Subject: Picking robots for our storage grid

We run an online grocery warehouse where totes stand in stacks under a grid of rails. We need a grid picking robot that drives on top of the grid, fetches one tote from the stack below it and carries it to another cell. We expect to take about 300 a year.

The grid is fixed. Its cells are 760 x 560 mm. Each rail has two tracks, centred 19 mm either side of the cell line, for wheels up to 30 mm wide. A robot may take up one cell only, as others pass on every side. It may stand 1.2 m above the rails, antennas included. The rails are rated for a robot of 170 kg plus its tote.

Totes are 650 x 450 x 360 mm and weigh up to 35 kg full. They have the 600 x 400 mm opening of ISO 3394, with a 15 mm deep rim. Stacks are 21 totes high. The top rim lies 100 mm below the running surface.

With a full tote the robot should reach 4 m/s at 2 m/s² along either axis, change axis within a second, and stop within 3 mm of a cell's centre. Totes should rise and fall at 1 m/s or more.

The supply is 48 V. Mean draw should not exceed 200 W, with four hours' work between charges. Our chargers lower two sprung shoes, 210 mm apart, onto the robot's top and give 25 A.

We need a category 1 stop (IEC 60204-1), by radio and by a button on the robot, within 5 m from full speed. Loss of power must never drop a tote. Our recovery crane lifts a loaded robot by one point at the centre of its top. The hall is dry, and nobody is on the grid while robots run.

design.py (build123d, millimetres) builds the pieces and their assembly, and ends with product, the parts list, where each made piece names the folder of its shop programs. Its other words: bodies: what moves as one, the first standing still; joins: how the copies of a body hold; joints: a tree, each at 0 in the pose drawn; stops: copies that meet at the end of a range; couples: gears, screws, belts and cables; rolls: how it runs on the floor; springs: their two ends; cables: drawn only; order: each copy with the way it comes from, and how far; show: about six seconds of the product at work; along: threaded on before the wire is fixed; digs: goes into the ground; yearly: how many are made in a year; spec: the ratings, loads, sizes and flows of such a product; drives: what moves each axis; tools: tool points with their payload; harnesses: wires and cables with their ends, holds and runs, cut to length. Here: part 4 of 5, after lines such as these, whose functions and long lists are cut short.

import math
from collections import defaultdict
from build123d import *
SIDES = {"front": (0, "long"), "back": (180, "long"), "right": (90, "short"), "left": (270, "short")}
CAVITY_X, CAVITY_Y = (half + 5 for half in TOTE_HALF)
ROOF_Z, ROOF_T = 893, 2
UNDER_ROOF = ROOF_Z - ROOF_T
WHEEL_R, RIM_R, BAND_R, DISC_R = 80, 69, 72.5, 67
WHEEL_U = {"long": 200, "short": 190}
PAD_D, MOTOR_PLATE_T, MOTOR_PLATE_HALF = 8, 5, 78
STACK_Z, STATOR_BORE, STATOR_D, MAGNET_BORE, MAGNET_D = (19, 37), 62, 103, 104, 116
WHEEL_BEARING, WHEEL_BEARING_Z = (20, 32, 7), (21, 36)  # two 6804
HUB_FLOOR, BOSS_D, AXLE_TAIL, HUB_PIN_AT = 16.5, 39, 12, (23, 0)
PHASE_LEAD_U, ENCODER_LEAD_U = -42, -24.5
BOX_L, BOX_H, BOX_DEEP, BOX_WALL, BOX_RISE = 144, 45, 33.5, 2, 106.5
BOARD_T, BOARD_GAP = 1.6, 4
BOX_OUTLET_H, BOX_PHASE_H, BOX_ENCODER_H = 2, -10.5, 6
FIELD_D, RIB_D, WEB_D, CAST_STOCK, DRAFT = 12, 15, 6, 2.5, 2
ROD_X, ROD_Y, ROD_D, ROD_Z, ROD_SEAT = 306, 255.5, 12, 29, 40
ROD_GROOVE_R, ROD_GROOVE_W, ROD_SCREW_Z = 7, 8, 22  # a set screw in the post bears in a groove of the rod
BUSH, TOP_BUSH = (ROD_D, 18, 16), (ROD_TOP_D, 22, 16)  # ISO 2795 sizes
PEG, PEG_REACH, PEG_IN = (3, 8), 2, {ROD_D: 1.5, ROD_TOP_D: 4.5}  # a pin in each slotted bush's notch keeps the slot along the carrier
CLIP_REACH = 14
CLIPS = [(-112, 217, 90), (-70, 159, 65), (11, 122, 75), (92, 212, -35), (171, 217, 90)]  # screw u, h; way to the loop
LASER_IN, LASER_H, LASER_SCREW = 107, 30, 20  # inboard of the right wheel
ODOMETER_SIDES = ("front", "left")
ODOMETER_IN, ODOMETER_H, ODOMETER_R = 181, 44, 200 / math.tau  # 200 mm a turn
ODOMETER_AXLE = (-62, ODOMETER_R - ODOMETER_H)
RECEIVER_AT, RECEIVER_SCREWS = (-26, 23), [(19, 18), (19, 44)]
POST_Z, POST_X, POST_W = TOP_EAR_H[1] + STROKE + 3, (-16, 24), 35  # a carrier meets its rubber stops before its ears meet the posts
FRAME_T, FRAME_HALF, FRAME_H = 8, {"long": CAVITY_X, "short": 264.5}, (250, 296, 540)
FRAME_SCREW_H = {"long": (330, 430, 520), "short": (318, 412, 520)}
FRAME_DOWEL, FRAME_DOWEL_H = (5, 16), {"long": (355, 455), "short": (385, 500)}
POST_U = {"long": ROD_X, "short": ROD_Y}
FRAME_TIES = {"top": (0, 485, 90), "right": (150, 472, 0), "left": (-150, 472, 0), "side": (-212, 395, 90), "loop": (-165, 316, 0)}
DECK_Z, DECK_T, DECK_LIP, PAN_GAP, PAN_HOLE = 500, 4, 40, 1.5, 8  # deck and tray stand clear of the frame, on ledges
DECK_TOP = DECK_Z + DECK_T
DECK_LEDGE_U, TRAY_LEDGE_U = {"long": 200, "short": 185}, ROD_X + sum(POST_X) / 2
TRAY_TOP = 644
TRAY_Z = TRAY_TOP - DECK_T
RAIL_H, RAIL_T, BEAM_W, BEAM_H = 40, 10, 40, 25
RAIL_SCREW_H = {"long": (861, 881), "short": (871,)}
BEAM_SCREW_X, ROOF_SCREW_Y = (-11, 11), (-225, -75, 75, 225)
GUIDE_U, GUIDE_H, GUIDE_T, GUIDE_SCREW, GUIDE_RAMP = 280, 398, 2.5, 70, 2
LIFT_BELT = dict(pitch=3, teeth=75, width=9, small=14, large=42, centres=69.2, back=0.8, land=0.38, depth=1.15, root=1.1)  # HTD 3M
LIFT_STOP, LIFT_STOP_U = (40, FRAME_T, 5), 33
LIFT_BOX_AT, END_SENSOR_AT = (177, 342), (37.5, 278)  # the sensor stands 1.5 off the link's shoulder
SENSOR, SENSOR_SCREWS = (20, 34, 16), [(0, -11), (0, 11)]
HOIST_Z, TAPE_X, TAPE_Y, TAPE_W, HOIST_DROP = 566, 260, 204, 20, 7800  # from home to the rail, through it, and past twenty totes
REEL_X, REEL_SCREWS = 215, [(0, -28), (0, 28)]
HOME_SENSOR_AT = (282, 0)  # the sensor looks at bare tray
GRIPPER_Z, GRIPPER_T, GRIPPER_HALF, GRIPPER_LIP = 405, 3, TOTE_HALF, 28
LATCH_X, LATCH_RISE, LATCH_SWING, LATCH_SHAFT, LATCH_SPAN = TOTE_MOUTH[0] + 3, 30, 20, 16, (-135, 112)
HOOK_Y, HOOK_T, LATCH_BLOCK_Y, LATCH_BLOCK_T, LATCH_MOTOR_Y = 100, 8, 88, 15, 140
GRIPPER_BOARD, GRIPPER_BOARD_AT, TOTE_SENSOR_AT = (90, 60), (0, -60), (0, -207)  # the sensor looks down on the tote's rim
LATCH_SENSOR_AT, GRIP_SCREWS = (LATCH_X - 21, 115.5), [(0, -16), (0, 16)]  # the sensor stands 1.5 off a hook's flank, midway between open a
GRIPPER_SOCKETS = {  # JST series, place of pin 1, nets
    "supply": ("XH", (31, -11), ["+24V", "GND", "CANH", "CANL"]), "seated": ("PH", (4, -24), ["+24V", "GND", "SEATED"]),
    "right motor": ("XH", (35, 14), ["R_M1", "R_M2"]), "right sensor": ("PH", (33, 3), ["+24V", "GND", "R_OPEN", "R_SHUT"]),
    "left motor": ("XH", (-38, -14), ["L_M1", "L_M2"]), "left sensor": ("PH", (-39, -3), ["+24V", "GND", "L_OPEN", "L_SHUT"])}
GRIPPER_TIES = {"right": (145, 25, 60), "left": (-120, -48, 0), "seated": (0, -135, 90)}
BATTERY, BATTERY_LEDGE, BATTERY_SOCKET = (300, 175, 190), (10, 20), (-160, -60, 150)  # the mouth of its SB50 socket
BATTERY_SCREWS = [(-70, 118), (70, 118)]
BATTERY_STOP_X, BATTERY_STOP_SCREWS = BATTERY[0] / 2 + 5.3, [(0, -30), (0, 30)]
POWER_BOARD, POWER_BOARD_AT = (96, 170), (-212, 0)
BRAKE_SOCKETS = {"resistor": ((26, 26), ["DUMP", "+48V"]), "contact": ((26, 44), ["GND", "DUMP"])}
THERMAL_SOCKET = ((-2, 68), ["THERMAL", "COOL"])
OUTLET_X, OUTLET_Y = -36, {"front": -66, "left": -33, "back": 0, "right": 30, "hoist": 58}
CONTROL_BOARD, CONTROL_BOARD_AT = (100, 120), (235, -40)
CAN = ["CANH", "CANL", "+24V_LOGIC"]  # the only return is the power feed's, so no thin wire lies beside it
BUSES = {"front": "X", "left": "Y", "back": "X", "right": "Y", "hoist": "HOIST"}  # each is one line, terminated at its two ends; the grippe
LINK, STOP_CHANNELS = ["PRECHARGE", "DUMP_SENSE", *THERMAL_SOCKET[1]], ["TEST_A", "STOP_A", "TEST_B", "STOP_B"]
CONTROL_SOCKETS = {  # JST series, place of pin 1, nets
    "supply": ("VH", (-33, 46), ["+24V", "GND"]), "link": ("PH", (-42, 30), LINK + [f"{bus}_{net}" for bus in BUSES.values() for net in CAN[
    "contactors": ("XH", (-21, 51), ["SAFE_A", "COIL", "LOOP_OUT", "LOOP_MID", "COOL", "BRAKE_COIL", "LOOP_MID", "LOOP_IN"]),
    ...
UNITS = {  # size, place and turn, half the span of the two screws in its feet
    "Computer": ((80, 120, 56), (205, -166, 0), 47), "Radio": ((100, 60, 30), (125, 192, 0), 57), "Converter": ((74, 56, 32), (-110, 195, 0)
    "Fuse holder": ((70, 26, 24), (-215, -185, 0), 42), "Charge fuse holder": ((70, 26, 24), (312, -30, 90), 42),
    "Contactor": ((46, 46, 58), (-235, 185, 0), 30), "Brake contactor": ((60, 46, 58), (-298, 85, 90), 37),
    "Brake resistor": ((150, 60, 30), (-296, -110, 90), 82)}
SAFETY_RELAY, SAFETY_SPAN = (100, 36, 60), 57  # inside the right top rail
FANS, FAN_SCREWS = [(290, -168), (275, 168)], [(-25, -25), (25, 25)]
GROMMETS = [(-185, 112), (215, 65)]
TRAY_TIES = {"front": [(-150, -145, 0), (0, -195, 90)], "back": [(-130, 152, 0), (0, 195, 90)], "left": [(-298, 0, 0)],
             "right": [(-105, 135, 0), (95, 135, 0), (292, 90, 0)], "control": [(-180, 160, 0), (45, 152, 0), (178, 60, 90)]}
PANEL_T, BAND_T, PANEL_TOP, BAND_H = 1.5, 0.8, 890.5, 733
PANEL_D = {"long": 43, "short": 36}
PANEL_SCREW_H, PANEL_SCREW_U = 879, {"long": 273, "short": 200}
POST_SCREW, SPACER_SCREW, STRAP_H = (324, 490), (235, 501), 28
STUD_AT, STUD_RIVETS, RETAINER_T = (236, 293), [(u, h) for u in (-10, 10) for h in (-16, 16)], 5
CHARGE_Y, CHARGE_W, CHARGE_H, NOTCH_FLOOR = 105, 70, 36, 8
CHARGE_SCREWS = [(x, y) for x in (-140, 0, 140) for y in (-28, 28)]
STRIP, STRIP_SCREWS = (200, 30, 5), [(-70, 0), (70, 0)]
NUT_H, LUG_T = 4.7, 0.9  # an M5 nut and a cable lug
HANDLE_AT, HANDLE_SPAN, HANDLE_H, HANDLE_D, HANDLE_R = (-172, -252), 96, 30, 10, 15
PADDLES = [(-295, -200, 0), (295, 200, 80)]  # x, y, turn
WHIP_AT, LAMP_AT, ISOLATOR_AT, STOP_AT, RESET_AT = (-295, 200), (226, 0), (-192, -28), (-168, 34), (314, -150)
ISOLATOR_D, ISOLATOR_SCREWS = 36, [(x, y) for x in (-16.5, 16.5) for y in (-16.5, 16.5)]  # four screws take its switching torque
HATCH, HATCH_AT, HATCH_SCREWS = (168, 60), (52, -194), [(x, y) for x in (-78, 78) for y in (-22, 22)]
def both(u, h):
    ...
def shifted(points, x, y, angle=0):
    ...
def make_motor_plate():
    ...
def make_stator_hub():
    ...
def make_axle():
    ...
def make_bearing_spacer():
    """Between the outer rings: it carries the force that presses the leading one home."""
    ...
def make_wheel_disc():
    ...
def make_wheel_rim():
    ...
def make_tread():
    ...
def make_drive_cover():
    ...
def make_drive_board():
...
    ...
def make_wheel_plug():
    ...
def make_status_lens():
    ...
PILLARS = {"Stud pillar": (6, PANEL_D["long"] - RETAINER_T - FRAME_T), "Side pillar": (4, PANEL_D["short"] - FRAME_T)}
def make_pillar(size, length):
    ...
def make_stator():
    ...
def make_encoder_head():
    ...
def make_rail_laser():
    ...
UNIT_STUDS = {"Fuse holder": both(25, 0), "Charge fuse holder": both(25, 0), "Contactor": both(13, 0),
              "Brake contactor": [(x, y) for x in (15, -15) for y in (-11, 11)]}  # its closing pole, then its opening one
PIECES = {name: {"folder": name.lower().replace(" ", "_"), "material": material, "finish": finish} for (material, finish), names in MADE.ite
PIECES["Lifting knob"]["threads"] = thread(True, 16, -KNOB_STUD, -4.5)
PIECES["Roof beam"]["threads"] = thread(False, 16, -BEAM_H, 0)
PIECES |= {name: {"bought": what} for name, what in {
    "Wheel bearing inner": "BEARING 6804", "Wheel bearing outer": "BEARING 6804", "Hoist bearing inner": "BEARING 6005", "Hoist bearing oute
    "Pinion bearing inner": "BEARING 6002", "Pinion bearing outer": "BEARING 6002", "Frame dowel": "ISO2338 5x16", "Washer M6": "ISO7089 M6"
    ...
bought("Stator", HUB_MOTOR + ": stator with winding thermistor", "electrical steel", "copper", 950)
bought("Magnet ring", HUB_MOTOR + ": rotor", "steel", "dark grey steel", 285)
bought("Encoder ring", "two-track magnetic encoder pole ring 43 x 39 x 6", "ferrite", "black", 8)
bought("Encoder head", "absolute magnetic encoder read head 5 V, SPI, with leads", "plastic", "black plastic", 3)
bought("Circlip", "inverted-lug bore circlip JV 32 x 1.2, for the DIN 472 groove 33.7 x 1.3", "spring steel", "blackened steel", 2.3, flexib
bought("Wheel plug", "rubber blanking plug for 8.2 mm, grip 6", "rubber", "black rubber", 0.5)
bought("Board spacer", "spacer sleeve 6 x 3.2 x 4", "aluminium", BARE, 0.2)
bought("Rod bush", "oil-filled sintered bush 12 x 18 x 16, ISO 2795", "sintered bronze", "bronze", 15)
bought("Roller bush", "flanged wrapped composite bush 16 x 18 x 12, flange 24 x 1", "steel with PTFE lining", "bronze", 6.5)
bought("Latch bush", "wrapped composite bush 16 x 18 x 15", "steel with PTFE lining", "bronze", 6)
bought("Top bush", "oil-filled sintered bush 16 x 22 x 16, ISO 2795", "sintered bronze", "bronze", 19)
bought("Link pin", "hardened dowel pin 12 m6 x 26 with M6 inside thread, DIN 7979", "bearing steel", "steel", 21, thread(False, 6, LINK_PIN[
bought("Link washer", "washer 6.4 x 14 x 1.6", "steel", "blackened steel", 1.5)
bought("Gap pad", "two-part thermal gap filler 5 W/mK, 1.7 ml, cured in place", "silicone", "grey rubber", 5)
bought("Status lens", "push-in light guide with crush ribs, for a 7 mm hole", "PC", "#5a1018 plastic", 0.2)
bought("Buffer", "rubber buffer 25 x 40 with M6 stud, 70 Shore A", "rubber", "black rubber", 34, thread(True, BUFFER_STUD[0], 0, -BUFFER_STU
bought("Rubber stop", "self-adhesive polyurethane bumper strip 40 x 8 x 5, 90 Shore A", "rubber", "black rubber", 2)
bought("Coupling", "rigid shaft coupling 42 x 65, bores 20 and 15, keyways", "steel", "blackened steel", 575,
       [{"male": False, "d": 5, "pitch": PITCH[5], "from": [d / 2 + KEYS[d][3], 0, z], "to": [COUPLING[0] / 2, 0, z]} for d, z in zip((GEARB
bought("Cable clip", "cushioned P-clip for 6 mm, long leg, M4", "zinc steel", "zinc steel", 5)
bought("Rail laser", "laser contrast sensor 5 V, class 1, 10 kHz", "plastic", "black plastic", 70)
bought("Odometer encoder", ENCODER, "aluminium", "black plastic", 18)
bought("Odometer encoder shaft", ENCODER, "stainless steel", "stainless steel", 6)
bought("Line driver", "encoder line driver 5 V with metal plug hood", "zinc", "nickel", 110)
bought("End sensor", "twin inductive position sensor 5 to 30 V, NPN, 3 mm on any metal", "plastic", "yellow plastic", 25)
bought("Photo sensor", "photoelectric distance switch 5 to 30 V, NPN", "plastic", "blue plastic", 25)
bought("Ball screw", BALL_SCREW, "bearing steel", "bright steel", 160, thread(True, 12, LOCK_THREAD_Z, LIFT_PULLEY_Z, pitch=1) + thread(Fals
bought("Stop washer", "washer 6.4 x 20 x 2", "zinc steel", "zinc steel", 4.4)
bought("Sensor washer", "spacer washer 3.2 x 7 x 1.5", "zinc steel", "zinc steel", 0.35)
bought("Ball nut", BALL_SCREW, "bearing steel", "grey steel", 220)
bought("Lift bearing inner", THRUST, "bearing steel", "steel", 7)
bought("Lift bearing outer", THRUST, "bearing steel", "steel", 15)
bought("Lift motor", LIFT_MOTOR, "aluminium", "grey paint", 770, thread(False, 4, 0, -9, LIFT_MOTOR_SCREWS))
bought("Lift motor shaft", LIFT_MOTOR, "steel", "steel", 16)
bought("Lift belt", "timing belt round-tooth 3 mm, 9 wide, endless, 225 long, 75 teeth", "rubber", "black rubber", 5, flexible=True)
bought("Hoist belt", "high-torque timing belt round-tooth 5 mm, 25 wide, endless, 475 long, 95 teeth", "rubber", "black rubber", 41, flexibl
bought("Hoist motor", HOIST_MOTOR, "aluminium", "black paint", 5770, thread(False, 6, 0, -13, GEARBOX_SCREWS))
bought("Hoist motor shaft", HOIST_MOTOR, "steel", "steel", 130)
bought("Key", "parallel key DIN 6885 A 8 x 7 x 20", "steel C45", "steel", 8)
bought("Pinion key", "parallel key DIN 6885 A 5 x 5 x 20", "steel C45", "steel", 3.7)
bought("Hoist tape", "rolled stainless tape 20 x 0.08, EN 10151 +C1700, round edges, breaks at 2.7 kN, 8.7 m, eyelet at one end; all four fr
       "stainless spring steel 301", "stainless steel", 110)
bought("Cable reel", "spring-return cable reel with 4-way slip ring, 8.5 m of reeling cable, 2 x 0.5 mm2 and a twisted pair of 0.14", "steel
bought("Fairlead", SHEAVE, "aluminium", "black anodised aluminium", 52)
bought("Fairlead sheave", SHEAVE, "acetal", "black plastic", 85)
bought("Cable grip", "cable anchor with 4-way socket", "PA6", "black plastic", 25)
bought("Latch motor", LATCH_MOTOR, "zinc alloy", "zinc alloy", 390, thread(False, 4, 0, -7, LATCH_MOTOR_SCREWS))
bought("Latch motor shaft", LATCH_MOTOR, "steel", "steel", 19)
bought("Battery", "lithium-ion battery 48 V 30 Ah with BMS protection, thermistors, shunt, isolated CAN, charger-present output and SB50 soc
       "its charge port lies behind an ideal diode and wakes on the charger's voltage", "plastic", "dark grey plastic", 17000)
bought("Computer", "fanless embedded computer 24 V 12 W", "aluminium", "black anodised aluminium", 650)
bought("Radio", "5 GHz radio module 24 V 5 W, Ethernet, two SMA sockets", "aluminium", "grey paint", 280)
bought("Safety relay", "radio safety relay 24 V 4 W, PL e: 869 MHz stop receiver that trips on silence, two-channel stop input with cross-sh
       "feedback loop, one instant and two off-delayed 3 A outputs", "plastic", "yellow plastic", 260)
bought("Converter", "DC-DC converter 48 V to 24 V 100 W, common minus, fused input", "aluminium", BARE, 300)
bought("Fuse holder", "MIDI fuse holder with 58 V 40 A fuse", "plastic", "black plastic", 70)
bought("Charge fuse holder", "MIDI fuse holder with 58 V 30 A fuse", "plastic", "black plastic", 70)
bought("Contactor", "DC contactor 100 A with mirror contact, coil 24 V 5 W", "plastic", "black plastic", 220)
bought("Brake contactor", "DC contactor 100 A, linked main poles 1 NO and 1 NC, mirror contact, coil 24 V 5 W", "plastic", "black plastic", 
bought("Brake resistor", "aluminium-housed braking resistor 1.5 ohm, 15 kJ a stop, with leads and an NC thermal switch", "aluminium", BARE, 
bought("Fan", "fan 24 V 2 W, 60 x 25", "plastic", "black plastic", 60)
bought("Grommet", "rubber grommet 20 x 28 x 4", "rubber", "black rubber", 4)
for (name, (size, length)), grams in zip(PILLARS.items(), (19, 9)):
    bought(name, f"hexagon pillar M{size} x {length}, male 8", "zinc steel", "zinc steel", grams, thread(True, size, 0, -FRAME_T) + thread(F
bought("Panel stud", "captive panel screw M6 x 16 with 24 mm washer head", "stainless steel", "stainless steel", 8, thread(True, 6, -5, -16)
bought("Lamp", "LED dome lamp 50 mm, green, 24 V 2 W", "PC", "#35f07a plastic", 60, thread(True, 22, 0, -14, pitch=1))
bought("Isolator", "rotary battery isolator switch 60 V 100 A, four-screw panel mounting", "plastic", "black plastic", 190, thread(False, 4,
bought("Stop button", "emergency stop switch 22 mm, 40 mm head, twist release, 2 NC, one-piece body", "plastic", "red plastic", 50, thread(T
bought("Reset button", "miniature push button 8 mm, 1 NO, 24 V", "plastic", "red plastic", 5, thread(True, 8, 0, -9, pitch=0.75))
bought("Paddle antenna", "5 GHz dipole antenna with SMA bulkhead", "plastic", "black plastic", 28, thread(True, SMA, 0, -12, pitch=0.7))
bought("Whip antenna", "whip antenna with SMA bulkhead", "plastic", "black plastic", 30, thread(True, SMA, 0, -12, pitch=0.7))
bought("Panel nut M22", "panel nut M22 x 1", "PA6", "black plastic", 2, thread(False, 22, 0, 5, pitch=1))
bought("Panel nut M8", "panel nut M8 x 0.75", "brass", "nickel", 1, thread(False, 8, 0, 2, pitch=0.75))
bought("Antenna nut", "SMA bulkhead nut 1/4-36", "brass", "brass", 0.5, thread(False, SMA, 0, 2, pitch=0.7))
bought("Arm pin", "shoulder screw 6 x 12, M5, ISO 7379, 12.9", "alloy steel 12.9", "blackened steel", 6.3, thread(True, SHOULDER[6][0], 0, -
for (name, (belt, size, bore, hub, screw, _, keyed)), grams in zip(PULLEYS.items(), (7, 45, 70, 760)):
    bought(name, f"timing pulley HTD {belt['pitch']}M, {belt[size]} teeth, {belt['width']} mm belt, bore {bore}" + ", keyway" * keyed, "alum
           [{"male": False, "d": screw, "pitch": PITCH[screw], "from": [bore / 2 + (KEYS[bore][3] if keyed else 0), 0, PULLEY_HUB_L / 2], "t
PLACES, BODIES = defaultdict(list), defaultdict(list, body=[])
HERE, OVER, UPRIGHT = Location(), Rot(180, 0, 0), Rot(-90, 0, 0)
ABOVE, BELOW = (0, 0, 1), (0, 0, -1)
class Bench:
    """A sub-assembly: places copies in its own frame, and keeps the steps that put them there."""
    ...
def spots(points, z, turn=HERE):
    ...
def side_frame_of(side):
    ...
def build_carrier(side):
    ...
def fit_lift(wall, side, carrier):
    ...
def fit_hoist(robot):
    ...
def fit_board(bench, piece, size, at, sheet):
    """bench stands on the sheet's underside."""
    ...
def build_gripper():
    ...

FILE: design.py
def build_electronics():
    bench = Bench("electronics", Pos(0, 0, TRAY_Z))
    bench.tray = bench.put("Electronics tray")
    for turn in (0, 180):
        bench.at(Rot(0, 0, turn)).put_all("Clinch nut M6", spots(BATTERY_SCREWS, 0, OVER), travel=20, to=bench.tray)
    bench.power = fit_board(bench, "Power board", POWER_BOARD, POWER_BOARD_AT, bench.tray)
    bench.control = fit_board(bench, "Control board", CONTROL_BOARD, CONTROL_BOARD_AT, bench.tray)
    bench.put_all("Grommet", spots(GROMMETS, 0), travel=20)
    top, bench.units = bench.at(Pos(0, 0, DECK_T)), {}
    for name, (_, at, span) in UNITS.items():
        bench.units[name] = top.put(name, Pos(*at[:2]) * Rot(0, 0, at[2]))
        top.screws("Cap", 4, 8, shifted(both(span, 0), *at), 4)
    bench.fans = top.put_all("Fan", spots(FANS, 0))
    top.screws("Cap", 4, 30, [p for at in FANS for p in shifted(FAN_SCREWS, *at)], 25)
    top.put_all("Battery stop", spots(both(BATTERY_STOP_X, 0), 0))
    top.screws("Cap", 4, 16, [p for at in both(BATTERY_STOP_X, 0) for p in shifted(BATTERY_STOP_SCREWS, *at)], 12)
    bench.battery = top.put("Battery", travel=100)  # in service it is unplugged and slid out to the front, with the upper panel and one clamp off
    for turn in (0, 180):
        top.put("Battery clamp", Rot(0, 0, turn), travel=200)
        bench.last = top.screws("Button", 6, 12, shifted(BATTERY_SCREWS, 0, 0, turn), 2)[0]
    return bench


def build_roof():
    bench = Bench("roof", Pos(0, 0, ROOF_Z))
    roof = bench.put("Roof", Pos(0, 0, -ROOF_T))
    for side, (_, kind) in SIDES.items():
        edge = Bench(bench.name, side_frame_of(side), steps=bench.steps)
        edge.put_all("Clinch nut M4", spots(both(PANEL_SCREW_U[kind], PANEL_SCREW_H), PANEL_D[kind] - ROOF_T, OVER), travel=10, to=roof)
    outer = [p for p in charge_points(CHARGE_SCREWS) if p[0]]
    bench.put_all("Clinch nut M5", spots(outer, -ROOF_T, OVER), to=roof)
    bench.poles = []
    for s, pole in ((-1, "plus"), (1, "minus")):
        rail = bench.aside(pole + " charge rail", Pos(0, s * CHARGE_Y))
        rail.put("Charge rail")
        strip = rail.aside(pole + " strip", Pos(0, 0, CHARGE_H + 1 - STRIP[2]))  # strip and cable lug are each clamped metal to metal
        strip.put("Contact strip")
        strip.screws("Countersunk", 5, 50, STRIP_SCREWS, STRIP[2])
        strip.put_all("Nut M5", spots(STRIP_SCREWS, 0, OVER))
        rail.take(strip)
        bench.poles.append(rail.put_all("Nut M5", spots(STRIP_SCREWS, 0, OVER))[1])
        rail.put("Nut M5", Pos(*STRIP_SCREWS[1], -NUT_H - LUG_T) * OVER)
        bench.take(rail)
    bench.screws("Cap", 5, 16, outer, NOTCH_FLOOR)
    bench.put("Handle", Pos(*HANDLE_AT))
    bench.screws("Cap", 5, 10, shifted(both(HANDLE_SPAN / 2, 0), *HANDLE_AT), -ROOF_T, OVER)
    bench.put_all("Clinch nut M4", spots(shifted(HATCH_SCREWS, *HATCH_AT), -ROOF_T, OVER), to=roof)
    bench.put("Roof hatch", Pos(*HATCH_AT))
    bench.screws("Button", 4, 10, shifted(HATCH_SCREWS, *HATCH_AT), ROOF_T)
    bench.put("Isolator", Pos(*ISOLATOR_AT))
    bench.screws("Cap", 4, 10, shifted(ISOLATOR_SCREWS, *ISOLATOR_AT), -ROOF_T, OVER)
    for piece, nut, places in (("Lamp", "Panel nut M22", [Pos(*LAMP_AT)]),
                               ("Stop button", "Panel nut M22", [Pos(*STOP_AT)]), ("Reset button", "Panel nut M8", [Pos(*RESET_AT)]),
                               ("Whip antenna", "Antenna nut", [Pos(*WHIP_AT)]),
                               ("Paddle antenna", "Antenna nut", [Pos(x, y) * Rot(0, 0, turn) for x, y, turn in PADDLES])):
        bench.put_all(piece, places)
        bench.put_all(nut, [at * Pos(0, 0, -ROOF_T) * OVER for at in places])
    return bench


def build_wall(side):
    bench = Bench(side + " wall", side_frame_of(side))
    bench.plate, bench.posts = bench.put("Long frame"), {}
    for s, piece in ((-1, "Right post"), (1, "Left post")):
        foot = bench.at(Pos(s * ROD_X, POST_Z, ROD_Y - CAVITY_Y) * UPRIGHT * Rot(0, 0, 180))
        bench.posts[s] = foot.put(piece, way=(0, 1, 0))
        bench.put_all("Frame dowel", spots([p for p in frame_dowels("long") if p[0] * s > 0], 0.5), BELOW, 20, bench.posts[s])
        foot.put("Guide rod", HERE, BELOW, 60, bench.posts[s])
        foot.at(Rot(0, 0, 90)).set_screw(6, 10, ROD_GROOVE_R, ROD_SCREW_Z)
    bench.screws("Countersunk", 6, 20, [p for h in FRAME_SCREW_H["long"] for p in both(ROD_X, h)], 0, OVER)
    bench.put_all("Cavity guide", spots(both(GUIDE_U, GUIDE_H), 0, OVER))
    bench.screws("Countersunk", 3, 10, both(GUIDE_U, GUIDE_H - GUIDE_SCREW) + both(GUIDE_U, GUIDE_H + GUIDE_SCREW), -GUIDE_T, OVER)
    bench.put_all("Stud pillar", spots(both(*STUD_AT), FRAME_T))
    return bench


def fit_panels(wall, side):
    kind = SIDES[side][1]
    skin, top = wall.at(Pos(0, 0, PANEL_D[kind])), both(PANEL_SCREW_U[kind], PANEL_SCREW_H)
    if kind == "long":
        panel = skin.put("Upper panel")
        skin.screws("Button", 4, 8, both(*POST_SCREW), PANEL_T)
        hatch = skin.aside(side + " lower panel")
        hatch.put("Lower panel")
        hatch.put_all("Stud retainer", spots(both(*STUD_AT), 0), BELOW)
        hatch.put_all("Rivet", spots([p for at in both(*STUD_AT) for p in shifted(STUD_RIVETS, *at)], PANEL_T))
        skin.take(hatch)
        skin.put_all("Panel stud", spots(both(*STUD_AT), PANEL_T))
    else:
        wall.put_all("Side pillar", spots(both(*SPACER_SCREW), FRAME_T))
        panel = skin.put("Side panel")
        skin.put_all("Corner strap", [Pos(*at, PANEL_T) * Rot(0, 0, turn) for at, turn in zip(both(*SPACER_SCREW), (180, 0))])
        skin.screws("Button", 4, 8, both(*SPACER_SCREW), 2 * PANEL_T)
    skin.put(kind.capitalize() + " band", Pos(0, 0, PANEL_T), to=panel, by="glue")
    skin.screws("Button", 4, 8, top, PANEL_T)


def screw_down(points, z):
    robot.put_all("Washer M6", spots(points, z))
    robot.screws("Cap", 6, 16, points, z + WASHER[2])


robot = Bench("robot")
walls = {side: robot.at(side_frame_of(side)) for side in SIDES}
front_wall, back_wall = build_wall("front"), build_wall("back")
robot.steps += front_wall.steps
walls["front"].plate, walls["back"].plate = front_wall.plate, back_wall.plate
for side in ("right", "left"):
    walls[side].plate = walls[side].put("Short frame")
robot.take(back_wall, (0, 1, 0))
for side, neighbours in (("right", (front_wall, back_wall)), ("left", (back_wall, front_wall))):
    for s, wall in zip((-1, 1), neighbours):
        walls[side].put_all("Frame dowel", spots([p for p in frame_dowels("short") if p[0] * s > 0], FRAME_T - FRAME_DOWEL[1]), ABOVE, 20, wall.posts[-s])
    walls[side].screws("Countersunk", 6, 20, [p for h in FRAME_SCREW_H["short"] for p in both(ROD_Y, h)], FRAME_T)
for side, (_, kind) in SIDES.items():
    walls[side].put_all("Ledge", spots(both(DECK_LEDGE_U[kind], DECK_Z), 0), BELOW, 20)
    walls[side].screws("Cap", 5, 20, ledge_screws(DECK_LEDGE_U[kind], DECK_Z), FRAME_T)
robot.put("Hoist deck", Pos(0, 0, DECK_Z), travel=400)
screw_down(deck_screws(), DECK_TOP)
carriers, chassis = {}, robot.aside("carriers")
for side in SIDES:  # the carriers' lugs and ears interleave: they are stood together in a fixture, and the frame's rods are lowered through them
    walls[side].put_all("Rubber stop", spots(both(LIFT_STOP_U, FRAME_H[0]), FRAME_T / 2, UPRIGHT), BELOW, 20, walls[side].plate, "glue")
    carriers[side] = build_carrier(side)
    chassis.take(carriers[side], walls[side].way(z=1))
robot.take(chassis, BELOW, 250)
lifts = {side: fit_lift(walls[side], side, carriers[side]) for side in SIDES}
hoist = fit_hoist(robot)
gripper = build_gripper()
robot.take(gripper, BELOW, 480)
for side in ("front", "back"):
    walls[side].put_all("Ledge", spots(both(TRAY_LEDGE_U, TRAY_Z), FRAME_T), BELOW, 20)
    walls[side].screws("Countersunk", 5, 50, ledge_screws(TRAY_LEDGE_U, TRAY_Z), FRAME_T + POST_W)
electronics = build_electronics()
robot.take(electronics, travel=300)
screw_down(tray_screws(), TRAY_TOP)
for side, (_, kind) in SIDES.items():
    inner, way, face, turn = (FRAME_T - RAIL_T, BELOW, FRAME_T - RAIL_T, OVER) if kind == "long" else (0, ABOVE, RAIL_T, HERE)
    walls[side].put(kind.capitalize() + " top rail", Pos(0, UNDER_ROOF, inner), way, 20)
    walls[side].screws("Button", 6, 20, [p for h in RAIL_SCREW_H[kind] for p in both(POST_U[kind], h)], face, turn)
rail_face = walls["right"].at(Pos(0, UNDER_ROOF - RAIL_H / 2) * OVER)
safety_relay = rail_face.put("Safety relay")
rail_face.screws("Cap", 4, 12, both(SAFETY_SPAN, 0), 4)
robot.put("Roof beam", Pos(0, 0, UNDER_ROOF))
for side in ("front", "back"):
    walls[side].screws("Cap", 6, 20, [(x, UNDER_ROOF - BEAM_H / 2) for x in BEAM_SCREW_X], FRAME_T)
roof = build_roof()
robot.take(roof)
robot.screws("Button", 4, 10, roof_screws(), ROOF_Z)
robot.screws("Cap", 5, 20, [p for p in charge_points(CHARGE_SCREWS) if not p[0]], ROOF_Z + NOTCH_FLOOR)
robot.put("Lifting knob", Pos(0, 0, ROOF_Z))
for side in SIDES:
    fit_panels(walls[side], side)
PIECES["Button screw M4x10"]["finish"], PIECES["Button screw M4x8"]["finish"] = "blackened steel", "stainless steel"


HARNESSES = []
POWER, PHASES = ["GND", "+48V"], ["U", "V", "W"]
FEEDBACK, AUX = ["+5V", "GND", "ENC_CLOCK", "ENC_DATA", "ENC_SELECT", "TEMP", "GND"], ["+5V", "GND", "AUX_A", "AUX_B"]
MAIN, HEAVY, FEED, PHASE, LOW, SIGNAL, FINE = "AWG10 silicone", "AWG12 silicone", "AWG16 silicone", "AWG18 silicone", "AWG22", "AWG26 flex", "AWG28 PTFE"
CAN_PAIR = {"kind": "2x0.14 twisted pair flex cable", "d": 2.2}  # 120 ohm
COLOURS = ["blue", "yellow", "green", "white", "grey", "violet", "orange", "brown", "pink", "tan"]
X, Y, Z, NX, NY, NZ = (1, 0, 0), (0, 1, 0), (0, 0, 1), (-1, 0, 0), (0, -1, 0), (0, 0, -1)
ON_TRAY, ON_FRAME, IN_CLIP = TRAY_TOP + 3.5, FRAME_T + 4, FIELD_D + 5


class Harness:
    """Points and ways are given in the frame of a bench."""

    def __init__(self, name, bench, after):
        self.bench, self.ends, self.holds, self.runs, self.wires, self.cables = bench, {}, {}, [], [], []
        HARNESSES.append({"name": name[0].upper() + name[1:], "after": after, "ends": self.ends, "holds": self.holds, "runs": self.runs, "wires": self.wires, "cables": self.cables})

    def socket(self, name, board, number, **words):
        self.ends[name] = {"board": board, "ref": f"J{number}", **words}

    def control(self, *names, **words):
        for name in names:
            self.socket(name, electronics.control, list(CONTROL_SOCKETS).index(name) + 1, **words)

    def end(self, name, copy, by, at, out, row=None, **words):
        self.ends[name] = {"on": copy, "by": by, "at": self.bench.point(*at), "out": self.bench.way(*out), **({"row": self.bench.way(*row)} if row else {}), **words}

    def hold(self, name, at, along, bench=None, **words):
        self.holds[name] = {"at": (bench or self.bench).point(*at), "along": (bench or self.bench).way(*along), **words}

    def tie(self, name, copy, bridge, z, bench=None, **words):
        self.hold(name, (*bridge[:2], z), (*shifted([(1, 0)], 0, 0, bridge[2])[0], 0), bench, tie=copy, **words)

    def run(self, *via, bench=None, **words):
        self.runs.append({"via": [(bench or self.bench).point(*v) if isinstance(v, tuple) else v for v in via], **words})

    def connect(self, a, b, nets, size, amps=0.1, first=(1, 1)):
        """Single wires; each CAN pair is one twisted cable from plug to plug."""
        for k, net in enumerate(nets):
            colour, pins = "black" if net == "GND" else "red" if net[0] == "+" else COLOURS[k % len(COLOURS)], [str(pin + k) for pin in first]
            if net.endswith("CANH"):
                self.cables.append({**CAN_PAIR, "from": a, "to": b, "cores": [[net, *pins, "yellow", 0.07]]})
            elif net.endswith("CANL"):
                self.cables[-1]["cores"].append([net, *pins, "green", 0.07])
            else:
                self.wires.append([net, f"{a}.{pins[0]}", f"{b}.{pins[1]}", f"{size} {colour}", amps])


def unit_leads(name, bench, after, unit, at, out, row, socket, nets, size, amps, *way, **words):
    """The flying leads of a motor or sensor, plugged into a board."""
    leads = Harness(name, bench, after)
    leads.end("unit", unit, "lead", at, out, row)
    leads.socket("plug", *socket)
    leads.run("unit", *way, "plug", **words)
    leads.connect("unit", "plug", nets, size, amps)
    return leads

def wire_wheel(module):
    name, board, slot = module.name.removesuffix(" module"), module.box.board, PAD_D + 2.8
    unit_leads(name + " phases", module, board, module.stator, (PHASE_LEAD_U, 4, slot), Y, X, (board, 4), PHASES, PHASE, 5.5,
               112, (-43, 30, slot), (-61, 80, slot), (-63, 92, slot), (-62, 96, 23.5), dressed=True)
    leads = unit_leads(name + " encoder", module, board, module.encoder, (ENCODER_LEAD_U, 2.4, slot), Y, X, (board, 5), FEEDBACK[:5], FINE, 0.05,
                       26, "fork", 107, (-47, 76, slot), (-49, 100, slot), (-55, 111, 14), (-50, 112.5, 20.5), dressed=True)
    leads.end("winding", module.stator, "lead", (PHASE_LEAD_U + 4, 0, slot), X, Y)
    leads.hold("fork", (-28, 28, slot), (-0.3, 0.95, 0))
    leads.run("winding", 32, (-31, 8, slot), "fork", dressed=True)
    leads.connect("winding", "plug", FEEDBACK[5:], FINE, 0.01, first=(1, 6))


def wire_lift(side):
    wall, lift = walls[side], lifts[side]
    board, face, h = lift.box.board, LIFT_BELT["centres"] + 19, LIFT_BOX_AT[1]
    unit_leads(side + " lift phases", wall, board, lift.motor, (face, h + BOX_PHASE_H, 16), X, Y, (board, 4), PHASES, PHASE, 5, 47)
    unit_leads(side + " lift encoder and brake", wall, board, lift.motor, (face + 1, h + BOX_ENCODER_H - 2, 15), X, Y, (board, 5), FEEDBACK + ["+12V_BRAKE", "BRAKE"], FINE, 0.35, 51)
    ends = unit_leads(side + " lift end sensor", wall, board, lift.ends.sensor, (END_SENSOR_AT[0] + SENSOR[0] / 2, END_SENSOR_AT[1], 14), X, Y, (board, 6), AUX, FINE, 0.03,
                      163, (92, 290, 14), (97, 322, 26), (97, 352, 26), (98, 374, 12), "pad", 53, (156, 378, 14), dressed=True)
    ends.hold("pad", (120, 376, FRAME_T + 1.2), X, by="tape", on=wall.plate)


def wire_odometer(side):
    carrier, wheel = carriers[side], WHEEL_U[SIDES[side][1]]
    base, (x, y), (u, h) = carrier.odometer, ODOMETER_AXLE, RECEIVER_AT
    tail = Harness(side + " odometer encoder", base, base.driver)
    tail.end("encoder", base.encoder, "lead", (x + 9.2, y + 9.2, 26.5), (0.707, 0.707, 0), (0.707, -0.707, 0))
    tail.end("driver", base.driver, "JST GH 4", (u, h, 27), NY, X)
    tail.run("encoder", 42, (-38, 4, 28), "driver", cover="sleeve")
    tail.connect("encoder", "driver", AUX, FINE, 0.03)
    link = Harness(side + " odometer cable", carrier, base.driver)
    link.end("hood", base.driver, "lead", (ODOMETER_IN - wheel + u - 14, ODOMETER_H + h + 66, 25), NX)
    link.socket("plug", carrier.wheels[0].box.board, 6)
    link.hold("pad", (BOX_L / 2 - wheel + 1.8, WHEEL_R + BOX_RISE + 15, 30.3), Y, by="tape", on=carrier.wheels[0].box.cover)
    link.run("hood", 112, (100 - wheel, 148, 30), "pad", 147, (55 - wheel, 240, 32), (5 - wheel, 252, 29), "plug")
    link.cables.append({"kind": "4x0.14 cable", "d": 3.9, "from": "hood", "to": "plug", "cores": [[net, str(k), str(k), COLOURS[k], 0.05] for k, net in enumerate(AUX, 1)]})


TRAY_WAYS = {  # the arch from the outlets to the first tie, its length for power and for CAN, and the way from there to the side's top tie
    "front": ([(-240, -90, 700), (-200, -140, 660)], 180, 200, ["t1", 185, (-40, -150, 650), "t2", 225, (0, -240, 650), (0, -252, 620)]),
    "left": ([(-260, -22, 698), (-274, -5, 662)], 115, 125, ["t1", 220, (-338, 0, 650), (-350, 0, 620)]),
    "back": ([(-232, 22, 712), (-205, 120, 690), (-165, 146, 654)], 268, 275, ["t1", 160, (-30, 156, 650), "t2", 225, (0, 240, 650), (0, 252, 620)]),
    "right": ([(-228, 50, 700), (-160, 125, 670)], 220, 225, ["t1", 204, "t2", 210, (165, 128, 650), (245, 100, 650), "t3", 250, (338, 86, 650), (350, 60, 610)])}
LIFT_WAYS = {  # the breakout over the lift's box and its direction; the ways to it, to inlet, bus and outlet, the last round a short side's shield
    "long": ((205, 425, 15), NY, [90, (190, 462, 14)], 59, 70, [130, (232, 398, 26), (274, 365, 20)]),
    "short": ((200, 450, 15), (0.6, -0.8, 0), [59], 90, 90, [150, (236, 423, 18), (256, 410, 18), (263, 380, 18)])}


def wire_side(side):
    """Power and CAN run from the power board through the lift's box to the left wheel's, and on to the right one's, whose terminator is switched on."""
    wall, carrier, wheel, outlet = walls[side], carriers[side], WHEEL_U[SIDES[side][1]], 3 + 2 * list(OUTLET_Y).index(side)
    loom, late = Harness(side + " loom", carrier, carrier.laser), {"after": "@electronics"}
    lift, a, b = lifts[side].box.board, *(module.box.board for module in carrier.wheels)
    for name, board, number in (("outlet", electronics.power, outlet), ("bus", electronics.power, outlet + 1), ("lift in", lift, 1), ("lift out", lift, 2), ("lift bus", lift, 3)):
        loom.socket(name, board, number, keyed="label", **late)
    for name, board, number in (("A in", a, 1), ("A out", a, 2), ("A bus", a, 3), ("B in", b, 1), ("B bus", b, 3), ("B aux", b, 6)):
        loom.socket(name, board, number)
    loom.end("laser", carrier.laser, "lead", (wheel - LASER_IN, LASER_H + 76, FIELD_D + 9), Y, X)
    for k, bridge in enumerate(TRAY_TIES[side], 1):
        loom.tie(f"t{k}", electronics.tray, bridge, ON_TRAY, robot, **late)
    for name, bridge in FRAME_TIES.items():
        loom.tie(name, wall.plate, bridge, ON_FRAME, wall, **late)
    for k, (clip, (u, h, turn)) in enumerate(zip(carrier.clips, CLIPS)):
        loom.hold(f"c{k}", (*shifted([(CLIP_REACH, 0)], u, h, turn)[0], IN_CLIP), (*shifted([(0, 1)], 0, 0, turn)[0], 0), by=clip, after=clip)
    (arch, power_length, bus_length, down), less = TRAY_WAYS[side], WHEEL_U["long"] - wheel
    loom.run("outlet", power_length, *arch, "t1", bench=robot)
    loom.run("bus", bus_length, *arch, "t1", bench=robot, cover="twisted")
    loom.run(*down, "top", bench=robot, cover="braid")
    fork, along, to_fork, to_inlet, to_bus, to_outlet = LIFT_WAYS[SIDES[side][1]]
    loom.hold("fork", fork, along, wall)
    loom.run("top", 175, (25, 458, 13), (80, 464, 13), "right", *to_fork, "fork", bench=wall, cover="ties")
    loom.run("fork", to_inlet, "lift in", bench=wall)
    loom.run("fork", to_bus, "lift bus", bench=wall, cover="twisted")
    loom.run("fork", *to_outlet, "lift out", bench=wall)
    loom.run("top", 175, (-25, 460, 13), (-80, 464, 13), "left", 115, (-196, 452, 13), "side", 105, (-202, 338, 13), "loop", 180, (-95, 305, 15), (-70, 272, 17), "c0",
             bench=wall, cover="braid")
    loom.run("c0", 54 - less, "A in")
    loom.run("c0", 100 - less, (48 - wheel, 238, 15), (16 - wheel, 228, 18), "A bus", 160 - less, (20 - wheel, 222, 27), (62 - wheel, 222, 29), (90 - wheel, 202, 27), "c1", cover="sleeve")
    loom.run("A out", 62 - less, "c1", 90, (-28, 159, 19), "c2", 135, (60, 134, 20), (86, 160, 19), "c3", 78, (130, 226, 18), "c4", 90 - less, (wheel + 30, 236, 19), "B in")
    loom.run("c4", 60 - less, "B bus", cover="sleeve")
    loom.run("c4", 42, (187, 224, 22), "B aux")
    loom.run("laser", 108, (wheel - LASER_IN + 3, 160, 24), "c3", cover="sleeve")
    loom.connect("outlet", "lift in", ["GND", f"+48V_{side.upper()}>+48V"], FEED, 11)
    loom.connect("lift out", "A in", POWER, FEED, 11)
    loom.connect("A out", "B in", POWER, FEED, 5.5)
    loom.connect("bus", "lift bus", [f"{side.upper()}_{net}>{net}" for net in CAN[:2]] + CAN[2:], SIGNAL, 0.2)
    loom.connect("lift bus", "A bus", CAN, SIGNAL, first=(4, 1))
    loom.connect("A bus", "B bus", CAN, SIGNAL, first=(4, 1))
    loom.connect("laser", "B aux", AUX[:3], FINE)


def wire_hoist():
    (x1, y1), (x2, y2) = GROMMETS
    late, outlet = {"after": "@electronics"}, 3 + 2 * list(OUTLET_Y).index("hoist")
    feed = Harness("hoist feed", robot, "@hoist drive")
    feed.end("motor", hoist.motor, "lead", (x1, 30, HOIST_Z + 50), Y, X)
    feed.socket("outlet", electronics.power, outlet, **late)
    feed.socket("bus", electronics.power, outlet + 1, **late)
    feed.hold("fork", (x1, y1, TRAY_TOP + 8), Z)
    feed.run("motor", 106, (x1, 100, 620), "fork", cover="braid")
    feed.run("fork", 165, (-205, 95, 715), (-238, 66, 715), "outlet")
    feed.run("fork", 105, (-215, 98, 684), "bus", cover="twisted")
    feed.connect("outlet", "motor", ["GND", "+48V_HOIST"], "AWG14 silicone", 17)
    feed.connect("bus", "motor", ["HOIST_CANH", "HOIST_CANL", CAN[2]], SIGNAL, 0.2, first=(1, 3))
    loom = Harness("reel and home sensor", robot, hoist.home.sensor)
    loom.end("slip ring", hoist.reel, "lead", (REEL_X, 18, DECK_TOP + 60), Y, X)
    loom.end("sensor", hoist.home.sensor, "lead", (HOME_SENSOR_AT[0], SENSOR[1] / 2, DECK_TOP + 6), Y, X)
    loom.control("reel", "home", **late)
    loom.hold("below", (x2, y2, TRAY_TOP - 25), Z)
    loom.hold("above", (x2, y2, TRAY_TOP + 15), Z)
    loom.run("slip ring", 85, "below", 42, "above", 90, (228, 35, 688), "reel")
    loom.hold("pad", (REEL_X + 30, 19.2, DECK_TOP + 60), Z, by="tape", on=hoist.reel)
    loom.run("sensor", 85, (270, 34, 520), "pad", 90, (222, 55, 598), "below")
    loom.run("above", 105, (240, 40, 690), "home")
    loom.connect("reel", "slip ring", CONTROL_SOCKETS["reel"][2], LOW, 1.5)
    loom.connect("home", "sensor", CONTROL_SOCKETS["home"][2], SIGNAL)


def wire_gripper():
    def socket(name):
        return gripper.board, list(GRIPPER_SOCKETS).index(name) + 1

    on_tray, nets = GRIPPER_T + 2, {name: words[2] for name, words in GRIPPER_SOCKETS.items()}
    for side, s, way, latch in zip(("right", "left"), (1, -1), ([175, (112, -36, 14)], [115]), gripper.latches):  # the right loom keeps wide of the sheave
        loom, y = Harness(side + " latch loom", gripper.at(Rot(0, 0, 90 - 90 * s)), gripper.last), s * GRIPPER_BOARD_AT[1]
        loom.end("motor", latch.motor, "lead", (LATCH_X - 96, LATCH_MOTOR_Y + 16.5, GRIPPER_T + LATCH_RISE), NX, Y)
        loom.end("sensor", latch.state.sensor, "lead", (LATCH_SENSOR_AT[0] - SENSOR[1] / 2, LATCH_SENSOR_AT[1], GRIPPER_T + 6), NX, Y)
        loom.tie("tie", gripper.tray, GRIPPER_TIES[side], on_tray, gripper)
        loom.run("motor", 160, (168, 130, 26), (155, 62, 10), "tie", *way, (58, y + 8 + 6 * s, 42), "motor plug", cover="sleeve")
        loom.run("sensor", 175, (210, 85, 9), (175, 54, 8), "tie", cover="sleeve")
        loom.run("tie", *way, (58, y - 3 + 6 * s, 36), "sensor plug", cover="sleeve")
        for unit, size, amps in (("motor", LOW, 0.7), ("sensor", SIGNAL, 0.02)):
            loom.socket(unit + " plug", *socket(f"{side} {unit}"))
            loom.connect(unit, unit + " plug", nets[f"{side} {unit}"], size, amps)
    leads = unit_leads("tote sensor", gripper, gripper.last, gripper.seated.sensor, (0, TOTE_SENSOR_AT[1] + SENSOR[0] / 2, GRIPPER_T + 6), Y, X,
                       socket("seated"), nets["seated"], SIGNAL, 0.02, 64, "tie", 78, (4, -100, 34), cover="sleeve")
    leads.tie("tie", gripper.tray, GRIPPER_TIES["seated"], on_tray)
    supply = Harness("gripper supply", gripper, gripper.last)
    supply.end("grip", gripper.grip, "JST XH 4", (12, 0, GRIPPER_T + 15), X, Y)
    supply.socket("plug", *socket("supply"))
    supply.run("grip", 115, (30, -18, 30), (28, -58, 48), "plug", cover="sleeve")
    supply.connect("grip", "plug", nets["supply"], LOW, 1.5)


def unit_point(name, x, y, z):
    """On a unit of the tray: x and y as shares of its half sizes."""
    (length, width, _), at, _ = UNITS[name]
    return *shifted([(x * length / 2, y * width / 2)], *at)[0], TRAY_TOP + z


def wire_mains():
    """Battery, fuse, isolator, both contactors, power board; the converter is fed ahead of the contactors."""
    units, board, top = electronics.units, electronics.power, TRAY_TOP + BATTERY[2]
    minus, resistor, contact, armed, thermal = (3 + 2 * len(OUTLET_Y) + k for k in range(5))

    def stud(name, k, out, rise=0):
        (_, _, height), at, _ = UNITS[name]
        return units[name], "ring M5", (*shifted(UNIT_STUDS[name], *at)[k], TRAY_TOP + height + 4 + rise), out, Z

    def isolator(s):
        return "Isolator-1", "ferrule", (ISOLATOR_AT[0], ISOLATOR_AT[1] + 10 * s, ROOF_Z - 45), NZ

    def converter(y):
        return units["Converter"], "ferrule", unit_point("Converter", -1, y, 20), NX

    def strip(s):
        return roof.poles[s > 0], "ring M5", (STRIP_SCREWS[1][0], s * CHARGE_Y, ROOF_Z - NUT_H), X, NZ

    for name, net, size, amps, after, start, finish, way in (
            ("fuse lead", "+FUSED", MAIN, 40, "@roof", stud("Fuse holder", 0, NX), isolator(-1), [275, (-276, -168, 700), (-250, -70, 790)]),
            ("isolator lead", "+SWITCHED", MAIN, 40, "@roof", isolator(1), stud("Brake contactor", 0, X), [280, (-200, 20, 800), (-235, 92, 745)]),
            ("contactor link", "+ARMED", MAIN, 40, electronics.last, stud("Brake contactor", 1, Y), stud("Contactor", 0, NX), [115, (-302, 168, 712)]),
            ("converter plus", "+SWITCHED", MAIN, 2.5, electronics.last, stud("Brake contactor", 0, Y, 1.5), converter(0.5), [235, (-262, 150, 740), (-190, 212, 715)]),
            ("converter minus", "GND", MAIN, 2.5, electronics.last, stud("Brake contactor", 2, X, 1.5), converter(-0.5), [230, (-245, 85, 690), (-200, 150, 680)]),
            ("charge strip lead", "+CHARGE", HEAVY, 25, "@roof", stud("Charge fuse holder", 0, NY), strip(-1), [395, (295, -105, 730), (170, -105, 868)])):
        lead = Harness(name, robot, after)
        lead.end("from", *start)
        lead.end("to", *finish)
        lead.run("from", *way, "to")
        lead.connect("from", "to", [net], size, amps)
    pack = Harness("battery leads", robot, electronics.last)
    pack.end("plug", electronics.battery, "SB50", (*BATTERY_SOCKET[:2], TRAY_TOP + BATTERY_SOCKET[2]), NX, Y)
    pack.end("fuse", *stud("Fuse holder", 1, Y))
    pack.socket("minus", board, minus, by="ring M5", out=NY)
    pack.run("plug", 205, (-228, -95, 765), (-195, -135, 695), "fuse")
    pack.run("plug", 210, (-228, -65, 750), (-186, -112, 690), "minus")
    pack.connect("plug", "fuse", ["+BATTERY"], MAIN, 40)
    pack.connect("plug", "minus", ["GND"], MAIN, 40, first=(2, 1))
    feed = Harness("main feed", robot, electronics.last)
    feed.socket("inlet", board, 1, by="ring M5", out=Y)
    feed.end("plus", *stud("Contactor", 1, X))
    feed.run("plus", 165, (-170, 165, 712), (-168, 112, 685), "inlet")
    feed.connect("plus", "inlet", ["+48V"], MAIN, 40)
    bypass = Harness("precharge lead", robot, electronics.last)
    bypass.socket("inlet", board, armed, by="ring M5", out=Y)
    bypass.end("plus", *stud("Contactor", 0, NY, 1.5))
    bypass.run("plus", 125, (-225, 135, 700), "inlet")
    bypass.connect("plus", "inlet", ["+ARMED"], MAIN, 2.5)
    dump = unit_leads("brake resistor leads", robot, electronics.last, units["Brake resistor"], unit_point("Brake resistor", 0.95, 0, 30), Z, X, (board, resistor),
                      BRAKE_SOCKETS["resistor"][1], HEAVY, 20, 248, (-285, -30, 735), (-205, 18, 745))
    dump.socket("plug", board, resistor, keyed="black housing")
    unit_leads("thermal switch leads", robot, electronics.last, units["Brake resistor"], unit_point("Brake resistor", 1, -0.7, 22), Y, X, (board, thermal),
               THERMAL_SOCKET[1], SIGNAL, 0.2, 165, (-268, 10, 680), (-230, 55, 700), cover="twisted")
    brake = Harness("brake contact leads", robot, electronics.last)
    brake.socket("plug", board, contact, keyed="socket contacts, where the outlets take pins")
    for k, net in enumerate(BRAKE_SOCKETS["contact"][1], 1):
        brake.end(f"stud {k}", *stud("Brake contactor", k + 1, NY))
        brake.run("plug", 155 + 30 * k, (-205, 48 - 6 * k, 738), (-250 - 18 * k, 38 - 8 * k, 730), f"stud {k}")
        brake.connect("plug", f"stud {k}", [net], HEAVY, 20, first=(k, 1))
    charge = Harness("charge port leads", robot, "@roof")
    charge.end("port", electronics.battery, "XT60", (BATTERY[0] / 2, 0, top - 40), X, NY)
    charge.end("strip", *strip(1))
    charge.end("fuse", *stud("Charge fuse holder", 1, Y))
    charge.run("port", 235, (195, 25, 820), (150, 95, 876), "strip")
    charge.run("port", 245, (250, 15, 770), (308, 42, 700), "fuse")
    charge.connect("port", "strip", ["GND"], HEAVY, 25)
    charge.connect("port", "fuse", ["+PORT"], HEAVY, 25, first=(2, 1))


def wire_controls():
    units, last, nets = electronics.units, electronics.last, {name: words[2] for name, words in CONTROL_SOCKETS.items()}
    loom = Harness("control loom", robot, last)
    loom.control("supply", "link", "contactors", keyed="label")
    loom.socket("bus", electronics.power, 2)
    loom.end("coil", units["Contactor"], "lead", unit_point("Contactor", 1, -0.7, 14), X, Y)
    loom.end("brake coil", units["Brake contactor"], "lead", unit_point("Brake contactor", 0.7, -1, 14), X, Y)
    loom.end("converter", units["Converter"], "ferrule", unit_point("Converter", 1, -0.5, 20), X, Y, pitch=5)
    for k, bridge in enumerate(TRAY_TIES["control"], 1):
        loom.tie(f"t{k}", electronics.tray, bridge, ON_TRAY + 1.5)
    loom.hold("pad", unit_point("Radio", -0.25, -1.17, 19), X, by="tape", on=units["Radio"])  # lifts it over the right side's loom
    loom.run("coil", 38, "t1")
    loom.run("brake coil", 120, (-245, 122, 655), (-212, 153, 651), "t1", cover="twisted")
    loom.run("bus", 130, (-226, 98, 684), (-215, 145, 657), "t1", cover="braid")
    loom.run("converter", 120, (-20, 172, 662), "t2")
    loom.run("t1", 240, (-120, 160, 660), (-20, 150, 660), "t2", 73, "pad", 137, (165, 120, 662), "t3", cover="braid")
    for name, way in (("supply", (192, 22, 688)), ("link", (186, 8, 680)), ("contactors", (200, 28, 680))):
        loom.run("t3", 95, way, name)
    loom.connect("converter", "supply", nets["supply"], PHASE, 4)
    loom.connect("link", "bus", LINK + [f"{bus}_{net}>{outlet.upper()}_{net}" for outlet, bus in BUSES.items() for net in CAN[:2]] + CAN[2:], SIGNAL, 0.8)
    loom.connect("contactors", "coil", nets["contactors"][:4], LOW, 0.2)
    loom.connect("contactors", "brake coil", nets["contactors"][4:], LOW, 0.2, first=(5, 1))
    for name, unit, by, at, out, row, size, amps, way in (
            ("computer", units["Computer"], "pluggable 3.81 4", unit_point("Computer", 1, 0.7, 40), X, Y, LOW, 0.5, [145, (278, -108, 695), (225, -92, 700)]),
            ("battery", electronics.battery, "JST PH 4", (BATTERY[0] / 2, -68, TRAY_TOP + 70), X, Y, SIGNAL, 0.02, [95, (188, -68, 705)]),
            ("radio", units["Radio"], "pluggable 3.81 2", unit_point("Radio", 0.7, -1, 17), NY, X, LOW, 0.2, [235, (180, 120, 680), (262, 20, 700)]),
            ("front fan", electronics.fans[0], "lead", (FANS[0][0], FANS[0][1] + 30, TRAY_TOP + 8), Y, X, SIGNAL, 0.1, [70, (278, -108, 672)]),
            ("back fan", electronics.fans[1], "lead", (FANS[1][0], FANS[1][1] - 30, TRAY_TOP + 8), NY, X, SIGNAL, 0.1, [185, (280, 90, 668), (282, 0, 682)])):
        lead = Harness(name + " lead", robot, last)
        lead.control(name)
        lead.end("unit", unit, by, at, out, row)
        lead.run("unit", *way, name, cover="twisted")
        lead.connect(name, "unit", nets[name], size, amps)
    patch = Harness("ethernet", robot, last)
    patch.end("computer", units["Computer"], "RJ45", unit_point("Computer", 1, -0.1, 40), X, Y)
    patch.end("radio", units["Radio"], "RJ45", unit_point("Radio", 1, -0.62, 14), X, Y)
    patch.hold("pad", (292, -20, TRAY_TOP + 2.6), Y, by="tape", on=electronics.tray)
    patch.run("computer", 205, (312, -145, 690), (293, -85, 660), "pad", 275, (292, 70, 676), (262, 135, 700), (232, 168, 680), "radio")
    patch.cables.append({"kind": "Cat6", "d": 4.8, "from": "computer", "to": "radio"})


def wire_roof():
    nets = {name: words[2] for name, words in CONTROL_SOCKETS.items()}
    stop = Harness("stop circuit", robot, "Roof beam-1")
    stop.control("stop")
    stop.end("button", "Stop button-1", "ferrule", (*STOP_AT, ROOF_Z - 32), NZ, Y, pitch=5, after="@roof")
    stop.hold("pad", (0, -165, UNDER_ROOF - BEAM_H - 2), X, by="tape", on="Roof beam-1")
    stop.run("button", 305, (-156, 28, 842), (-90, -10, 852), (-45, -140, 860), "pad", 385, (150, -150, 835), (200, -70, 730), "stop", cover="ties")
    stop.connect("stop", "button", STOP_CHANNELS, LOW, first=(2, 1))
    (length, width, height), level = SAFETY_RELAY, UNDER_ROOF - RAIL_H / 2
    chain = Harness("safety relay lead", robot, "Roof beam-1")
    chain.control("safety")
    chain.end("relay", safety_relay, "pluggable 3.81 11", (CAVITY_X - 0.75 * height, 0, level - width / 2), NZ, Y)
    chain.run("relay", 195, (272, -16, 760), "safety", cover="ties")
    chain.connect("safety", "relay", nets["safety"], LOW, 2)
    whip = Harness("whip antenna cable", robot, "@roof")
    whip.end("antenna", "Whip antenna-1", "SMA", (*WHIP_AT, ROOF_Z - 12), NZ)
    whip.end("relay", safety_relay, "SMA", (CAVITY_X - 0.75 * height, length / 2, level), Y)
    for name, x in (("left pad", -90), ("right pad", 150)):
        whip.hold(name, (x, CAVITY_Y + FRAME_T - RAIL_T - 1.6, 857), X, by="tape", on="Long top rail-2")
    whip.run("antenna", 235, (-265, 208, 838), "left pad", 242, "right pad", 255, (255, 185, 855), "relay")
    whip.cables.append({"kind": "coax", "d": 2.8, "from": "antenna", "to": "relay"})
    loom = Harness("lamp and reset", robot, "@roof")
    loom.control("lamp")
    loom.end("dome", "Lamp-1", "lead", (*LAMP_AT, ROOF_Z - 30), NZ, X)
    loom.end("button", "Reset button-1", "lead", (*RESET_AT, ROOF_Z - 18), NZ, X)
    loom.hold("fork", (274, -50, 780), NZ)
    loom.run("dome", 120, "fork", 125, "lamp", cover="twisted")
    loom.run("button", 155, "fork", cover="twisted")
    loom.connect("lamp", "dome", nets["lamp"][:2], SIGNAL)
    loom.connect("lamp", "button", nets["lamp"][2:], SIGNAL, first=(3, 1))
    for antenna, at, port, way in (("Paddle antenna-1", PADDLES[0][:2], (-1, -0.6), [235, (-305, -170, 835), "side pad", 400, (-290, 150, 830), (-200, 215, 845), "pad", 295, (0, 200, 800), (25, 178, 690)]),
                                   ("Paddle antenna-2", PADDLES[1][:2], (1, 0.6), [250, (280, 204, 790), (222, 210, 690)])):
        coax = Harness(antenna.replace("-", " cable "), robot, "@roof")
        coax.end("antenna", antenna, "SMA", (*at, ROOF_Z - 12), NZ)
        coax.end("radio", electronics.units["Radio"], "SMA", unit_point("Radio", *port, 16), (port[0], 0, 0))
        if "pad" in way:
            coax.hold("pad", (-90, CAVITY_Y + FRAME_T - RAIL_T - 1.6, 866), X, by="tape", on="Long top rail-2")
        if "side pad" in way:
            coax.hold("side pad", (1.6 - CAVITY_X, 0, 860), Y, by="tape", on="Short top rail-2")
        coax.run("antenna", *way, "radio")
        coax.cables.append({"kind": "coax", "d": 2.8, "from": "antenna", "to": "radio"})


for side in SIDES:
    for module in carriers[side].wheels:
        wire_wheel(module)
    if side in ODOMETER_SIDES:
        wire_odometer(side)
    wire_lift(side)
    wire_side(side)
for wire in (wire_hoist, wire_gripper, wire_mains, wire_controls, wire_roof):
    wire()


def copies(piece, shape):
    return [place * shape for place in PLACES[piece]]


if __name__ == "__main__":
    assembly = Compound(children=[
        *copies("Long frame", make_long_frame()),  # Long frame
        *copies("Right post", make_right_post()),  # Right post
        *copies("Guide rod", make_guide_rod()),  # Guide rod
        *copies("Set screw M6x12", make_screw("Set", 6, 12)),  # Set screw M6x12
        *copies("Left post", make_left_post()),  # Left post
        *copies("Countersunk screw M6x20", make_screw("Countersunk", 6, 20)),  # Countersunk screw M6x20
        *copies("Cavity guide", make_cavity_guide()),  # Cavity guide
        *copies("Countersunk screw M3x10", make_screw("Countersunk", 3, 10)),  # Countersunk screw M3x10
        *copies("Stud pillar", make_pillar(*PILLARS["Stud pillar"])),  # Stud pillar
        *copies("Short frame", make_short_frame()),  # Short frame
        *copies("Cap screw M6x20", make_screw("Cap", 6, 20)),  # Cap screw M6x20
        *copies("Hoist deck", make_hoist_deck()),  # Hoist deck
        *copies("Frame dowel", make_ring(FRAME_DOWEL[0], 0, FRAME_DOWEL[1])),  # Frame dowel
        *copies("Set screw M6x10", make_screw("Set", 6, 10)),  # Set screw M6x10
        *copies("Ledge", make_ledge()),  # Ledge
        *copies("Washer M6", make_ring(*WASHER)),  # Washer M6
        *copies("Button screw M5x12", make_screw("Button", 5, 12)),  # Button screw M5x12
        *copies("Rubber stop", make_rubber_stop()),  # Rubber stop
        *copies("Long carrier", make_long_carrier()),  # Long carrier
        *copies("Rod bush", make_bush(*BUSH)),  # Rod bush
        *copies("Floating rod bush", make_floating_rod_bush()),  # Floating rod bush
        *copies("Top bush", make_bush(*TOP_BUSH)),  # Top bush
        *copies("Floating top bush", make_floating_top_bush()),  # Floating top bush
        *copies("Bush peg", make_ring(PEG[0], 0, PEG[1])),  # Bush peg
        *copies("Rod collar", make_rod_collar()),  # Rod collar
        *copies("Mast", make_mast()),  # Mast
        *copies("Slide block", make_slide_block()),  # Slide block
        *copies("Motor plate", make_motor_plate()),  # Motor plate
        *copies("Short dowel", make_ring(4, 0, 8)),  # Short dowel
        *copies("Stator hub", make_stator_hub()),  # Stator hub
        *copies("Encoder head", make_encoder_head()),  # Encoder head
        *copies("Stator", make_stator()),  # Stator
        *copies("Wheel rim", make_wheel_rim()),  # Wheel rim
        *copies("Tread", make_tread()),  # Tread
        *copies("Magnet ring", make_ring(MAGNET_D, MAGNET_BORE, STACK_Z[1] - STACK_Z[0])),  # Magnet ring
        *copies("Wheel disc", make_wheel_disc()),  # Wheel disc
        *copies("Button screw M4x10", make_screw("Button", 4, 10)),  # Button screw M4x10
        *copies("Wheel plug", make_wheel_plug()),  # Wheel plug
        *copies("Encoder ring", make_ring(43, BOSS_D + 0.06, 6)),  # Encoder ring
        *copies("Axle", make_axle()),  # Axle
        *copies("Bearing spacer", make_bearing_spacer()),  # Bearing spacer
        *copies("Wheel bearing inner", make_inner_ring(*WHEEL_BEARING)),  # Wheel bearing inner
        *copies("Wheel bearing outer", make_outer_ring(*WHEEL_BEARING)),  # Wheel bearing outer
        *copies("Circlip", make_circlip()),  # Circlip
        *copies("Thin nut", make_nut(12, 18, 6)),  # Thin nut
        *copies("Board spacer", make_ring(6, 3.2, BOARD_GAP)),  # Board spacer
        *copies("Drive board", make_drive_board()),  # Drive board
        *copies("Drive cover", make_drive_cover()),  # Drive cover
        *copies("Gap pad", make_gap_pad()),  # Gap pad
        *copies("Status lens", make_status_lens()),  # Status lens
        *copies("Cap screw M3x12", make_screw("Cap", 3, 12)),  # Cap screw M3x12
        *copies("Button screw M6x12", make_screw("Button", 6, 12)),  # Button screw M6x12
        *copies("Rail laser", make_rail_laser()),  # Rail laser
        *copies("Cap screw M4x16", make_screw("Cap", 4, 16)),  # Cap screw M4x16
        *copies("Odometer bracket", make_odometer_bracket()),  # Odometer bracket
        *copies("Stop pin", make_ring(4, 0, 20)),  # Stop pin
        *copies("Cap screw M5x6", make_screw("Cap", 5, 6)),  # Cap screw M5x6
        *copies("Cap screw M4x12", make_screw("Cap", 4, 12)),  # Cap screw M4x12
